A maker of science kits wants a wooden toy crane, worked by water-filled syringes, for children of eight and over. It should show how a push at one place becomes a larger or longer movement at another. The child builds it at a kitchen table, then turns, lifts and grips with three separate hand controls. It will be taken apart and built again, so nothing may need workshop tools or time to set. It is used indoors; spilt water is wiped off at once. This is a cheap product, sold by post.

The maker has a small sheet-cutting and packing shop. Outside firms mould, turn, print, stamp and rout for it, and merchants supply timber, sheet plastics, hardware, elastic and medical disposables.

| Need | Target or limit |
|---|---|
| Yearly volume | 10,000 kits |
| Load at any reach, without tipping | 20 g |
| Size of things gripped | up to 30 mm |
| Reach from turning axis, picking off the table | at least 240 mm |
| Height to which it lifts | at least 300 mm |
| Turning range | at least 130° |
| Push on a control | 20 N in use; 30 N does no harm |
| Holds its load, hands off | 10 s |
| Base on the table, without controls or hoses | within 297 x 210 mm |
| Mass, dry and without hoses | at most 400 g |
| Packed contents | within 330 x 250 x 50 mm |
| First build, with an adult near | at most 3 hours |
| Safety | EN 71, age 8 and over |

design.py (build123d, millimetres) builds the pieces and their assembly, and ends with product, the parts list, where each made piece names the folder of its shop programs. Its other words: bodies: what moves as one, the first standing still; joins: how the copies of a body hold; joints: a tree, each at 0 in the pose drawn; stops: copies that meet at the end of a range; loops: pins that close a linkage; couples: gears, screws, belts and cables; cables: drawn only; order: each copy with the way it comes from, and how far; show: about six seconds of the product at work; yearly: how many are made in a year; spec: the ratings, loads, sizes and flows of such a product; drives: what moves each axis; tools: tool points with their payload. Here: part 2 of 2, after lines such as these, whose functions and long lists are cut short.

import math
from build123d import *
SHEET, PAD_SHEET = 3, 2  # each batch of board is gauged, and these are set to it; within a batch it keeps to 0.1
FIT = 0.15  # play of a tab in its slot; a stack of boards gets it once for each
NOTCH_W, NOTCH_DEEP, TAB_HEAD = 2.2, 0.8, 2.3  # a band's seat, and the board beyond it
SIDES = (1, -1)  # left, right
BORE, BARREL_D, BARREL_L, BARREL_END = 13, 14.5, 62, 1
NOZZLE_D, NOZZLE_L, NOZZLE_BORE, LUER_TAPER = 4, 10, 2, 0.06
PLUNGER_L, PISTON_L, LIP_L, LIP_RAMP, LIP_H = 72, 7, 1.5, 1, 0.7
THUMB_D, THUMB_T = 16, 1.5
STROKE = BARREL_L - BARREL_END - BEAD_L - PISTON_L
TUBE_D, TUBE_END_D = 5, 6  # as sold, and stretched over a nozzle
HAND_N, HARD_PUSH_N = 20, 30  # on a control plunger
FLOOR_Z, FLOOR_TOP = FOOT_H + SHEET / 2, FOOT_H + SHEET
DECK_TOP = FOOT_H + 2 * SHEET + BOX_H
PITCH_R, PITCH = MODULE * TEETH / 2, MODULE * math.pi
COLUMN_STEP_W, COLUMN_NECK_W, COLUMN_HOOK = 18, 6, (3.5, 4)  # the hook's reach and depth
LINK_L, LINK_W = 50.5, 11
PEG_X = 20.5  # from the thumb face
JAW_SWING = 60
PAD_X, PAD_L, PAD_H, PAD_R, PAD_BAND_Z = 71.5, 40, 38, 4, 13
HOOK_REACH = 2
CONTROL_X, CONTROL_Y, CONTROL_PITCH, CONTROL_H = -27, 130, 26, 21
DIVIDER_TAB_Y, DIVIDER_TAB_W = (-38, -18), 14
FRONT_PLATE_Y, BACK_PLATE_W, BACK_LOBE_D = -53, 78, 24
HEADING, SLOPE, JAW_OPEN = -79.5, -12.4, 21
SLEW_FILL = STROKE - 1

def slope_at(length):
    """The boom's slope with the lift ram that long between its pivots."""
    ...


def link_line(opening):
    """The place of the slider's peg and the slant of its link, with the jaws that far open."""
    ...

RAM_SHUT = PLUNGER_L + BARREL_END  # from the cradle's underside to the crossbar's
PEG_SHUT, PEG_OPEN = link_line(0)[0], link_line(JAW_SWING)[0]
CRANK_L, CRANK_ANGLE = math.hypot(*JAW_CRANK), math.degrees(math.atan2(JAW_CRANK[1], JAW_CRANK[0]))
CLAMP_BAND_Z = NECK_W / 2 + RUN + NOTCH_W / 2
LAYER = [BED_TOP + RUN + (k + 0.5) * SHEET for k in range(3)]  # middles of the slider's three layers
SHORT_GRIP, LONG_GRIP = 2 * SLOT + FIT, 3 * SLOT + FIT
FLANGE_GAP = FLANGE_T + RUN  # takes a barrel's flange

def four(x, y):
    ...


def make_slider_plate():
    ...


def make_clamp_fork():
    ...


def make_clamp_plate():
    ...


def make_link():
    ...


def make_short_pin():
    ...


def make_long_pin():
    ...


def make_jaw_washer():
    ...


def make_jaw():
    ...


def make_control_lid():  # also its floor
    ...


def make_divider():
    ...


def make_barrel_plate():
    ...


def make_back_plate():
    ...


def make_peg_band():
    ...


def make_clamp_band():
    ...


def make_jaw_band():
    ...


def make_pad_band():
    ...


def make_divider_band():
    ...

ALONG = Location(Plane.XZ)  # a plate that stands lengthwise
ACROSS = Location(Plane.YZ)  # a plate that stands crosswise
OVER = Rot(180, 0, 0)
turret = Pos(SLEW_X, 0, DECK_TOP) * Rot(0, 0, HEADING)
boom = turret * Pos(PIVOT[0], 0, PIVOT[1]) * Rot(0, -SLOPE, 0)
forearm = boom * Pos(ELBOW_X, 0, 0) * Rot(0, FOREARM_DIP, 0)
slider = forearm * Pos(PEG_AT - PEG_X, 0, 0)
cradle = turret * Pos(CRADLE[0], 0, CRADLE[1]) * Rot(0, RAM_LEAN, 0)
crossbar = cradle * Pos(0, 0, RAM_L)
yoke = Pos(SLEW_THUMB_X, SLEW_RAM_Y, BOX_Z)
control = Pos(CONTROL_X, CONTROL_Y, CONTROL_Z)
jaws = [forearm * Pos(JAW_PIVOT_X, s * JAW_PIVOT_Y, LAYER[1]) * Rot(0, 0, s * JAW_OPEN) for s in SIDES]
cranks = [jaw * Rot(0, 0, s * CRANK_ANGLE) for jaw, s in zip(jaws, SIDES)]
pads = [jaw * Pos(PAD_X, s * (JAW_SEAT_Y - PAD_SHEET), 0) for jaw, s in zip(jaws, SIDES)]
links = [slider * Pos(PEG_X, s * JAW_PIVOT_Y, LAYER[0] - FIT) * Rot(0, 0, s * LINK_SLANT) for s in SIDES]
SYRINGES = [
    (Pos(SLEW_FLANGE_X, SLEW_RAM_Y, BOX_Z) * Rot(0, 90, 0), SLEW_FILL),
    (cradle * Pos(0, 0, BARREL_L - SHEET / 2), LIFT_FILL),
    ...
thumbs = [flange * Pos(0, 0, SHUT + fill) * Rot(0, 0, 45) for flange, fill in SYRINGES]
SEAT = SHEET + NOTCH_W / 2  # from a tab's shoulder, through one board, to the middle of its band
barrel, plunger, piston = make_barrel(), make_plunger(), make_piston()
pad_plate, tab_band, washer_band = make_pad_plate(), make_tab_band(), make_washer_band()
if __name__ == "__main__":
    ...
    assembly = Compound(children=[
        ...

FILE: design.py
        *[slider * Pos(0, 0, z) * make_slider_plate() for z in LAYER[1:]],  # Slider plate
        slider * Pos(-THUMB_T - SHEET / 2, 0, 0) * ACROSS * make_clamp_fork(),  # Clamp fork-1
        slider * Pos(SHEET / 2, 0, 0) * ACROSS * make_clamp_plate(),  # Clamp plate-1
        slider * Pos(-THUMB_T / 2, 0, CLAMP_BAND_Z) * Rot(0, 0, 90) * make_clamp_band(),  # Clamp band-1
        slider * Pos(PEG_X, 0, LAYER[2] + (SHEET + NOTCH_W) / 2) * make_peg_band(),  # Peg band-1
        *[at * make_link() for at in links],  # Link
        *[at * turn * make_jaw() for at, turn in zip(jaws, (Location(), OVER))],  # Jaw
        *[at * Pos(0, 0, -SHEET) * make_jaw_washer() for at in cranks],  # Jaw washer
        *[at * Pos(0, 0, SHEET / 2 - LONG_GRIP) * ALONG * make_long_pin() for at in cranks],  # Long pin
        *[at * Pos(CRANK_L, 0, SHEET / 2 - SHORT_GRIP) * ALONG * make_short_pin() for at in cranks],  # Short pin
        *[at * Pos(CRANK_L / 2, 0, (SHEET + NOTCH_W) / 2) * make_jaw_band() for at in cranks],  # Jaw band
        *[at * Pos(0, s * k * PAD_SHEET / 2, 0) * Rot(0, 0, a) * ALONG * pad_plate for at, s in zip(pads, SIDES) for k, a in ((1, 180), (-1, 0))],  # Pad plate
        *[at * Pos(0, 0, z) * make_pad_band() for at in pads for z in (-PAD_BAND_Z, PAD_BAND_Z)],  # Pad band
        *[control * Pos(0, 0, s * (CONTROL_H + SHEET) / 2) * make_control_lid() for s in SIDES],  # Control lid
        *[control * Pos(s * CONTROL_PITCH / 2, 0, 0) * ACROSS * make_divider() for s in SIDES],  # Divider
        *[control * Pos(0, y, 0) * ALONG * make_barrel_plate() for y in (FRONT_PLATE_Y, -FLANGE_GAP - SHEET / 2)],  # Barrel plate
        control * Pos(0, SHEET / 2, 0) * ALONG * make_back_plate(),  # Back plate-1
        *[control * Pos(x, sum(DIVIDER_TAB_Y) / 2, z) * Rot(0, 0, 90) * make_divider_band() for x, z in four(CONTROL_PITCH / 2, CONTROL_H / 2 + SEAT)],  # Divider band
        *[control * Pos(s * CONTROL_PITCH / 2, FRONT_PLATE_Y + SHEET / 2 - SEAT, 0) * ALONG * Rot(0, 0, 90) * tab_band for s in SIDES],  # Yellow tab band
        *[flange * barrel for flange, fill in SYRINGES],  # Syringe barrel
        *[thumbs[k] * plunger for k in (0, 1, 3, 4, 5)],  # Plunger
        thumbs[2] * plunger,  # Blue plunger-1
        *[at * piston for at in thumbs],  # Piston
    ])


# The product


def spot(frame, x=0, y=0, z=0):
    return [round(v, 3) for v in (frame * Pos(x, y, z)).position]


def way(frame, x, y, z):
    return [round(v, 6) for v in (frame * Pos(x, y, z)).position - frame.position]


def copies(name, *numbers):
    return [f"{name}-{n}" for n in numbers or (1,)]


def put(names, frame, x, y, z, travel=30):
    """A step of the order: these come from that side of the frame."""
    return {"put": names, "from": way(frame, x, y, z), "travel": travel}


def tie(names):
    return {"put": names, "in_place": "tied"}


def washer_steps(first):
    """The washers and bands at both ends of a cross piece."""
    return [put(copies("Washer", first), turret, 0, 1, 0, 12), put(copies("Washer", first + 1), turret, 0, -1, 0, 12), tie(copies("Washer band", first, first + 1))]


def closed_ends(first):
    return copies("Washer", first, first + 1) + copies("Washer band", first, first + 1)


def on(body, frame, *points):
    """Stations of a tube on that body: x, y, z, and where the tube must run one way there, that heading."""
    return [(body, spot(frame, *p[:3]), way(frame, *p[3:]) if p[3:] else None) for p in points]


def line(stations, diameter, finish):
    """A tube or a column of water that runs smoothly through the stations."""
    points = [Vector(at) for _, at, _ in stations]
    steps = [(b - a).normalized() for a, b in zip(points, points[1:])]
    heads = [Vector(given) if given else a + b for (_, _, given), a, b in zip(stations, [steps[0], *steps], [*steps, steps[-1]])]
    return {"d": diameter, "finish": finish, "through": [[body, at, [round(v, 4) for v in head.normalized()]] for (body, at, _), head in zip(stations, heads)]}


def tube_stations(k):
    """From a control's nozzle to its ram's; the tube is pushed over each."""
    body, route = ROUTES[k]
    grip = (-BARREL_L - 1, -BARREL_L - NOZZLE_L)
    last = grip[1:] if AXES[k] == "lift" else grip[::-1]  # the lift tube's stretched end is a piece, as it carries load
    return [*on("base", SYRINGES[3 + k][0], *[(0, 0, z, 0, 0, -1) for z in grip]), *route, *on(body, SYRINGES[k][0], *[(0, 0, z, 0, 0, 1) for z in last])]


def water_stations(k):
    """From a control's piston, through the tube, to its ram's piston."""
    face = (0, 0, -PLUNGER_L)
    return [*on(f"{AXES[k]} control", thumbs[3 + k], face), *tube_stations(k), *on(RAM_BODIES[k], thumbs[k], face)]


world = Location()
AXES = ("slew", "lift", "claw")
RAM_BODIES = ("slew rack", "lift rod", "slider")
# Each tube's way from the control rack to its ram, and the body that carries that ram's barrel
ROUTES = [
    ("base", [
        *on("base", world, (-50, 36, 10), (-36, 10, 13), (-23, -16, 14), (-27, -42, 13), (-54, -66, 13), (-82, -86, 12), (-112, -94, 10)),
        *on("base", world, (-150, -98, 8), (-186, -86, 8), (-205, -56, 9), (-201, -19, 12), (-180, 8, 20), (-150, 19, 29)),
    ]),
    ("cradle", [
        *on("base", world, (-4, 36, 9), (-20, 4, 3), (-33, -26, 3), (-38, -50, 3), (-54, -89, 3), (-88, -118, 3), (-128, -125, 3), (-164, -107, 3)),
        *on("base", world, (-188, -68, 3), (-186, -28, 6), (-165, -2, 12), (-135, 9, 17), (-113, 15, 18), (-98, 32, 22), (-80, 45, 27), (-58, 48, 28), (-41, 45, 43, 2, -3, 6)),
        *on("column", turret, (-26, 0, 16, 1, 0, 0)),
    ]),
    ("boom", [
        *on("base", world, (-28, 36, 9), (-34, 4, 7), (-41, -32, 8), (-52, -58, 20), (-76, -77, 24), (-98, -71, 28), (-112, -49, 35), (-116, -20, 41)),
        *on("base", world, (-110, 6, 43), (-99, 25, 42), (-84, 39, 37), (-60, 53, 37), (-30, 56, 45, 5, -2, 2)),
        *on("column", turret, (-34, -4, 46, 4, -2, 5), (-19, -7, 94, -2, 1, 6)),
        *on("boom", boom, (29, -2, 3), (46, 2, 17), (68, 3, 18), (90, 1, 8)),
    ]),
]
MADE = [
    "Floor", "Deck", "Side wall", "End wall", "Lower foot", "Upper foot", "Barrel holder", "Flange holder", "Toothed rack", "Rack guide", "Yoke fork",
    "Yoke plate", "Hub key", "Pinion", "Pivot disc", "Pivot pin", "Retaining disc", "Hub disc", "Turntable", "Lock bar", "Left column side", "Right column side",
    "Brace", "Axle", "Cradle", "Barrel seat", "Cradle disc", "Crossbar", "Retainer half", "Bearing disc", "Washer", "Boom side", "Claw holder", "Bed",
    "Keel", "Keeper", "Slider spacer", "Slider plate", "Clamp fork", "Clamp plate", "Link", "Jaw", "Jaw washer", "Short pin", "Long pin", "Pad plate",
    "Control lid", "Divider", "Barrel plate", "Back plate",
]
COLOURS = {"red": "#e8524a", "yellow": "#f2dc2e"}
# Each band's colour, its flat length and its turns; the turns stretch it to about twice its length
BANDS = {
    "Foot band": ("red", 25, 3), "Wall band": ("red", 25, 1), "End band": ("red", 25, 2), "Holder band": ("red", 40, 2), "Yoke band": ("red", 25, 2),
    "Key band": ("red", 40, 2), "Tab band": ("red", 25, 3), "Washer band": ("red", 25, 4), "Pivot band": ("red", 25, 5), "Crossbar band": ("red", 25, 2),
    "Yellow tab band": ("yellow", 25, 3), "Peg band": ("yellow", 25, 2), "Clamp band": ("yellow", 40, 2), "Jaw band": ("yellow", 40, 2),
    "Pad band": ("yellow", 25, 1), "Divider band": ("yellow", 40, 2),
}
SYRINGE = f"5 ml luer slip syringe, {BORE} bore x {STROKE} stroke, as a water cylinder"
# The pieces that each band is wound round
WOUND = {
    **{f"Foot band-{n}": [f"Lower foot-{n}", f"Upper foot-{n}"] for n in (1, 2, 3, 4)},
    **{f"Wall band-{n}": ["Floor-1", "Deck-1"] for n in (1, 2, 3, 4)},
    **{f"End band-{n}": ["Floor-1" if n % 2 else "Deck-1"] for n in (1, 2, 3, 4)},
    "Holder band-1": ["Barrel holder-1", "Flange holder-1"],
    "Yoke band-1": ["Yoke fork-1", "Yoke plate-1"],
    "Key band-1": copies("Hub key", 1, 2),
    "Pivot band-1": ["Pivot pin-1"],
    **{f"Tab band-{n}": [f"Boom side-{(n + 1) // 2}"] for n in (1, 2, 3, 4)},
    **{f"Washer band-{2 * k + n}": copies(piece) for k, piece in enumerate(("Brace", "Cradle", "Axle", "Crossbar", "Claw holder")) for n in (1, 2)},
    **{f"Crossbar band-{n}": ["Crossbar-1", *copies("Retainer half", 1, 2)] for n in (1, 2)},
    **{f"Yellow tab band-{n}": [f"Keel-{n}"] for n in (1, 2)},
    **{f"Yellow tab band-{n + 2}": [f"Divider-{n}"] for n in (1, 2)},
    "Peg band-1": copies("Keel", 1, 2),
    "Clamp band-1": ["Clamp fork-1", "Clamp plate-1"],
    **{f"Jaw band-{n}": [f"Long pin-{n}", f"Short pin-{n}"] for n in (1, 2)},
    **{f"Pad band-{n}": copies("Pad plate", *((1, 2) if n < 3 else (3, 4))) for n in (1, 2, 3, 4)},
    **{f"Divider band-{n}": ["Divider-2" if n < 3 else "Divider-1"] for n in (1, 2, 3, 4)},
}
RODS = [[name, f"Piston-{k + 1}"] for k, name in enumerate(["Plunger-1", "Plunger-2", "Blue plunger-1", "Plunger-3", "Plunger-4", "Plunger-5"])]
UNITS = [[f"Syringe barrel-{k + 1}", *rod] for k, rod in enumerate(RODS)]
SLEW_RANGE = [round(math.degrees((SLEW_FILL - fill) / PITCH_R), 2) for fill in (STROKE, 0)]
LIFT_RANGE = [round(slope_at(RAM_SHUT + fill) - SLOPE, 2) for fill in (0, STROKE)]
JAW_RANGE = [-JAW_OPEN, JAW_SWING - JAW_OPEN]
WATER_BAR, PEAK_BAR = (round(10 * push / (math.pi * BORE**2 / 4), 1) for push in (HAND_N, HARD_PUSH_N))
SHOW = [(0, -8, 36, 0.7), (0, -8, -12, 0.8), (0, 45, -12, 1.4), (120, 45, -12, 1.6), (120, -8, -12, 1.4), (120, -8, 36, 0.8)]
# The shortest levers of the rams: on the boom at the top of its lift, and on the jaws as they shut
LIFT_ARM = math.floor(1 / math.radians(slope_at(RAM_SHUT + STROKE) - slope_at(RAM_SHUT + STROKE - 1)))
JAW_ARM = math.floor((PEG_SHUT - link_line(1)[0]) / math.radians(1))

product = {
    "name": "Robot arm, a wooden toy kit worked by syringes",
    "yearly": 10000,
    "pieces": {
        **{name: {"folder": name.lower().replace(" ", "_"), "material": "MDF", "finish": "#e2bf84 MDF"} for name in MADE},
        **{
            name: {"bought": f"{colour} rubber band {length} x 1.5, wound {turns} x as {name.lower()}", "material": "rubber NR", "finish": f"{COLOURS[colour]} rubber"}
            for name, (colour, length, turns) in BANDS.items()
        },
        "Syringe barrel": {"bought": SYRINGE, "material": "PP", "finish": "clear", "grams": 2.5},
        "Plunger": {"bought": SYRINGE, "material": "PP", "finish": "#38324a plastic", "grams": 1.8},
        "Blue plunger": {"bought": SYRINGE, "material": "PP", "finish": "#27528c plastic", "grams": 1.8},
        "Piston": {"bought": SYRINGE, "material": "rubber", "finish": "black rubber", "grams": 0.8},
        "Lift tube end": {"bought": "soft PVC tube 3 x 5, its end stretched over a nozzle", "material": "PVC", "finish": "#f2f0e8 plastic"},
    },
    "bodies": {
        # The control rack stands loose on the table, joined to the crane by its tubes alone; it is listed with the base, but is no counterweight
        "base": ["Floor-1"],
        "slew rack": [*copies("Toothed rack", 1, 2), "Yoke fork-1", "Yoke plate-1", "Yoke band-1", *RODS[0]],
        "column": [
            *copies("Hub key", 1, 2), *copies("Pinion", 1, 2), "Key band-1", "Retaining disc-1", "Hub disc-1", "Turntable-1",
            "Lock bar-1", "Left column side-1", "Right column side-1", "Brace-1", *closed_ends(1),
        ],
        "cradle": ["Cradle-1", "Barrel seat-1", *copies("Cradle disc", 1, 2), *closed_ends(3), "Syringe barrel-2", "Lift tube end-1"],
        "lift rod": ["Crossbar-1", *copies("Retainer half", 1, 2), *copies("Crossbar band", 1, 2), *copies("Bearing disc", 3, 4), *closed_ends(7), *RODS[1]],
        "boom": [
            *copies("Boom side", 1, 2), "Axle-1", *copies("Bearing disc", 1, 2), *closed_ends(5), "Claw holder-1", *closed_ends(9),
            "Bed-1", *copies("Tab band", 1, 2, 3, 4), "Syringe barrel-3",
        ],
        "slider": [
            *copies("Keel", 1, 2), "Keeper-1", *copies("Yellow tab band", 1, 2), "Slider spacer-1", *copies("Slider plate", 1, 2),
            "Clamp fork-1", "Clamp plate-1", "Clamp band-1", "Peg band-1", *RODS[2],
        ],
        "left link": ["Link-1"],
        "right link": ["Link-2"],
        **{
            f"{side} jaw": [f"Jaw-{n}", f"Jaw washer-{n}", f"Long pin-{n}", f"Short pin-{n}", f"Jaw band-{n}", *copies("Pad plate", 2 * n - 1, 2 * n), *copies("Pad band", 2 * n - 1, 2 * n)]
            for n, side in ((1, "left"), (2, "right"))
        },
        "slew control": RODS[3],
        "lift control": RODS[4],
        "claw control": RODS[5],
    },
    # No screw and no glue: tabs in slots carry the loads, and the bands keep the tabs in
    "joins": [*[[band_copy, piece, "tie"] for band_copy, pieces in WOUND.items() for piece in pieces], ["Lift tube end-1", "Syringe barrel-2", "press"]],
    "joints": [
        {"name": "slew", "type": "hinge", "on": "base", "moves": "column", "at": spot(turret), "axis": [0, 0, 1], "range": SLEW_RANGE},
        {"name": "lift", "type": "hinge", "on": "column", "moves": "boom", "at": spot(boom), "axis": way(turret, 0, -1, 0), "range": LIFT_RANGE},
        {"name": "claw", "type": "hinge", "on": "boom", "moves": "left jaw", "at": spot(jaws[0]), "axis": way(forearm, 0, 0, 1), "range": JAW_RANGE},
        {"name": "right jaw", "type": "hinge", "on": "boom", "moves": "right jaw", "at": spot(jaws[1]), "axis": way(forearm, 0, 0, -1)},
        {"name": "slew ram", "type": "slide", "on": "base", "moves": "slew rack", "at": spot(yoke), "axis": [1, 0, 0]},
        {"name": "cradle", "type": "hinge", "on": "column", "moves": "cradle", "at": spot(cradle), "axis": way(turret, 0, -1, 0)},
        {"name": "lift ram", "type": "slide", "on": "cradle", "moves": "lift rod", "at": spot(SYRINGES[1][0]), "axis": way(cradle, 0, 0, 1)},
        {"name": "claw ram", "type": "slide", "on": "boom", "moves": "slider", "at": spot(slider), "axis": way(forearm, 1, 0, 0)},
        *[{"name": f"{side} link", "type": "hinge", "on": "slider", "moves": f"{side} link", "at": spot(at), "axis": way(forearm, 0, 0, 1)} for side, at in zip(("left", "right"), links)],
        *[{"name": f"{axis} control", "type": "slide", "on": "base", "moves": f"{axis} control", "at": spot(SYRINGES[3 + k][0]), "axis": [0, -1, 0]} for k, axis in enumerate(AXES)],
    ],
    "stops": [
        *[{"joint": "slew", "at": end, "between": ["Piston-1", "Syringe barrel-1"]} for end in SLEW_RANGE],
        *[{"joint": "lift", "at": end, "between": ["Piston-2", "Syringe barrel-2"]} for end in LIFT_RANGE],
        {"joint": "claw", "at": JAW_RANGE[0], "between": ["Pad band-1", "Pad band-3"]},
        {"joint": "claw", "at": JAW_RANGE[1], "between": ["Keel-1", "Bed-1"]},
    ],
    "loops": [
        {"between": ["lift rod", "boom"], "at": spot(crossbar), "axis": way(turret, 0, -1, 0)},
        *[{"between": [f"{side} link", f"{side} jaw"], "at": spot(at, LINK_L), "axis": way(forearm, 0, 0, 1)} for side, at in zip(("left", "right"), links)],
    ],
    "couples": [
        {"follows": "slew ram", "drive": "slew", "ratio": -math.radians(PITCH_R), "between": ["Toothed rack-1", "Pinion-1"]},
        *[{"follows": f"{axis} control", "drive": f"{axis} ram", "ratio": 1, "cable": True} for k, axis in enumerate(AXES)],
    ],
    # Each drive is a hand on a control plunger. Only that hand and the pistons' friction hold a pose, so a loaded boom may creep down.
    # Torques are at the shortest lever, the claw's for both jaws together, before friction of about 3 N a piston
    # With 20 g the slew takes 8 to 11 N at its ram on dry board, and 3 N once waxed
    "drives": [
        {"joint": joint, "by": UNITS[k][:2], "rated": HAND_N * arm / 1000, "peak": HARD_PUSH_N * arm / 1000, "speed": speed, "brake": False}
        for k, (joint, arm, speed) in enumerate((("slew", PITCH_R, 75), ("lift", LIFT_ARM, 40), ("claw", JAW_ARM, 60)))
    ],
    "tools": [{"on": "Pad plate-2", "at": spot(pads[0], 0, -PAD_SHEET, 0), "payload_kg": 0.02}],
    # No electrics: the hand is the supply. Each control syringe feeds one ram at 1.5 bar, 2.3 at most, through a PVC tube of 3 x 5:
    # the left one slews, the middle one grips, the right one lifts. The loops on the table are the slack for slew and lift
    "cables": [
        *[line(tube_stations(k), TUBE_D, "#f2f0e8 plastic") for k in range(3)],
        *[line(water_stations(k), NOZZLE_BORE - FIT, "clear") for k in range(3)],
    ],
    "order": [
        {"put": ["Floor-1"]},
        *[
            step
            for n in (1, 2, 3, 4)
            for step in ({"group": f"foot {n}", "steps": [{"put": [f"Lower foot-{n}"]}, put([f"Upper foot-{n}"], world, 0, 0, 1)]}, put([f"@foot {n}"], world, 0, 0, -1, 12))
        ],
        tie(copies("Foot band", 1, 2, 3, 4)),
        # Each ram gets its tube, and is filled and bled over a sink, nozzle up, before it is built in; a fold in the tube keeps the water
        # The slew drive is laid on the open floor, with the rack's first tooth at the pinions' mark; teeth, guide and turntable are rubbed with candle wax
        *[put([name], world, 0, 0, 1) for name in copies("Toothed rack", 1, 2)],
        put(["Yoke fork-1", "Yoke plate-1"], world, 0, 0, 1),
        put(["Rack guide-1"], world, 0, 0, 1),
        {"group": "slew ram", "steps": [
            {"put": UNITS[0]},
            put(["Barrel holder-1"], world, -1, 0, 0, 80),
            put(["Flange holder-1"], world, 1, 0, 0, 75),
        ]},
        put(["@slew ram"], world, 0, 0, 1),
        tie(["Yoke band-1"]),
        *[put([name], world, 0, 0, 1) for name in (*copies("Pivot disc", 1, 2), "Pivot pin-1")],
        tie(["Pivot band-1"]),
        *[put([name], world, 0, 0, 1) for name in copies("Pinion", 1, 2)],
        # The column is built round the lift ram, and hooked to the loose deck
        {"group": "deck", "steps": [
            {"put": ["Right column side-1"]},
            put(["Brace-1"], turret, 0, 1, 0),
            put(["Bearing disc-2", "Cradle disc-2"], turret, 0, 1, 0),
            put(["Axle-1"], turret, 0, 1, 0),
            {"group": "lift ram", "steps": [
                {"put": ["Barrel seat-1"]},
                put(["Cradle-1"], cradle, 0, 0, 1),
                put(UNITS[1], cradle, 0, 0, 1),
                put(["Lift tube end-1"], cradle, 0, 0, -1),
            ]},
            put(["@lift ram"], turret, 0, 1, 0),
            put(["Left column side-1"], turret, 0, 1, 0),
            put(["Bearing disc-1", "Cradle disc-1"], turret, 0, 1, 0),
            *washer_steps(1),
            *washer_steps(3),
            *[put([name], world, 0, 0, -1) for name in ("Turntable-1", "Hub disc-1", "Deck-1")],
            {"put": ["Retaining disc-1"], "path": [way(turret, -COLUMN_HOOK[0], 0, 0), [0, 0, -20]]},
            {"group": "keys", "steps": [{"put": ["Lock bar-1"]}, put(["Hub key-1"], turret, 0, 1, 0), put(["Hub key-2"], turret, 0, -1, 0)]},
            {"put": ["@keys"], "path": [[0, 0, DECK_TOP + SHEET - FLOOR_TOP], way(turret, 50, 0, 0)]},
            tie(["Key band-1"]),
        ]},
        # With the walls still off, the holders' tabs enter the deck first; then the column is turned until its keys drop into the pinions
        put(["@deck"], world, 0, 0, 1, 45),
        tie(["Holder band-1"]),
        *[put([f"Side wall-{n}"], world, 0, s, 0, 12) for n, s in zip((1, 2), SIDES)],
        put(["End wall-1"], world, 1, 0, 0, 40),
        put(["End wall-2"], world, -1, 0, 0, 40),
        tie(copies("Wall band", 1, 2, 3, 4) + copies("End band", 1, 2, 3, 4)),
        put(["Crossbar-1"], cradle, 0, 0, 1),
        put(["Retainer half-1"], cradle, 1, 0, 0),
        put(["Retainer half-2"], cradle, -1, 0, 0, 12),
        tie(copies("Crossbar band", 1, 2)),
        put(["Bearing disc-3"], turret, 0, 1, 0),
        put(["Bearing disc-4"], turret, 0, -1, 0),
        put(["Boom side-2"], turret, 0, -1, 0),
        put(["Claw holder-1"], turret, 0, 1, 0),
        put(["Boom side-1"], turret, 0, 1, 0),
        *washer_steps(5),
        *washer_steps(7),
        *washer_steps(9),
        put(UNITS[2], forearm, 1, 0, 0, 110),
        {"group": "bed", "steps": [
            {"put": ["Keeper-1"]},
            put(copies("Keel", 1, 2), forearm, 0, 0, 1),
            tie(copies("Yellow tab band", 1, 2)),
            put(["Bed-1"], forearm, 0, 0, 1),
            put(["Slider spacer-1"], forearm, 0, 0, 1),
            put(copies("Link", 1, 2), forearm, 0, 0, 1),
        ]},
        put(["@bed"], forearm, 0, 0, -1),
        tie(copies("Tab band", 1, 2, 3, 4)),
        put(["Clamp fork-1", "Clamp plate-1"], forearm, 0, 0, 1),
        *[put([name], forearm, 0, 0, 1) for name in copies("Slider plate", 1, 2)],
        tie(["Peg band-1", "Clamp band-1"]),
        *[
            step
            for n, s, jaw in zip((1, 2), SIDES, jaws)
            for step in (
                {"group": f"jaw {n}", "steps": [
                    {"put": [f"Jaw-{n}"]},
                    {"put": [f"Pad plate-{2 * n - 1}"], "path": [way(jaw, HOOK_REACH, 0, 0), way(jaw, 0, -s * 12, 0)]},
                    put([f"Pad plate-{2 * n}"], jaw, 0, -s, 0, 10),
                    tie(copies("Pad band", 2 * n - 1, 2 * n)),
                ]},
                put([f"Long pin-{n}", f"Short pin-{n}"], forearm, 0, 0, -1),
                put([f"Jaw washer-{n}"], forearm, 0, 0, 1),
                put([f"@jaw {n}"], forearm, 0, 0, 1),
                tie([f"Jaw band-{n}"]),
            )
        ],
        {"group": "controls", "steps": [
            {"put": ["Barrel plate-2"]},
            put(copies("Divider", 1, 2), world, 0, -1, 0),
            put(["Barrel plate-1"], world, 0, -1, 0),
            tie(copies("Yellow tab band", 3, 4)),
            *[put(unit, world, 0, 1, 0, 90) for unit in UNITS[3:]],
            put(["Back plate-1"], world, 0, 1, 0, 80),
            put(["Control lid-1"], world, 0, 0, 1),
            put(["Control lid-2"], world, 0, 0, -1),
            tie(copies("Divider band", 1, 2, 3, 4)),
        ]},
        put(["@controls"], world, 0, 1, 0),
        # Last, and away from the crane, each tube is unfolded and pushed onto its control, which holds the rest of a full stroke's water
    ],
    "show": [{"move": {"slew": slew, "lift": lift, "claw": claw}, "seconds": seconds} for slew, lift, claw, seconds in SHOW],
    "spec": {
        "grams": 340,
        "use": "toy",
        "loads": [{"in": unit[0], "bar": PEAK_BAR} for unit in UNITS],
        "flows": [
            {"of": "water", "bar": WATER_BAR, "in": spot(SYRINGES[3 + k][0], 0, 0, -BARREL_L), "out": spot(SYRINGES[k][0], 0, 0, -BARREL_L), "bore": NOZZLE_BORE}
            for k in range(3)
        ],
    },
}
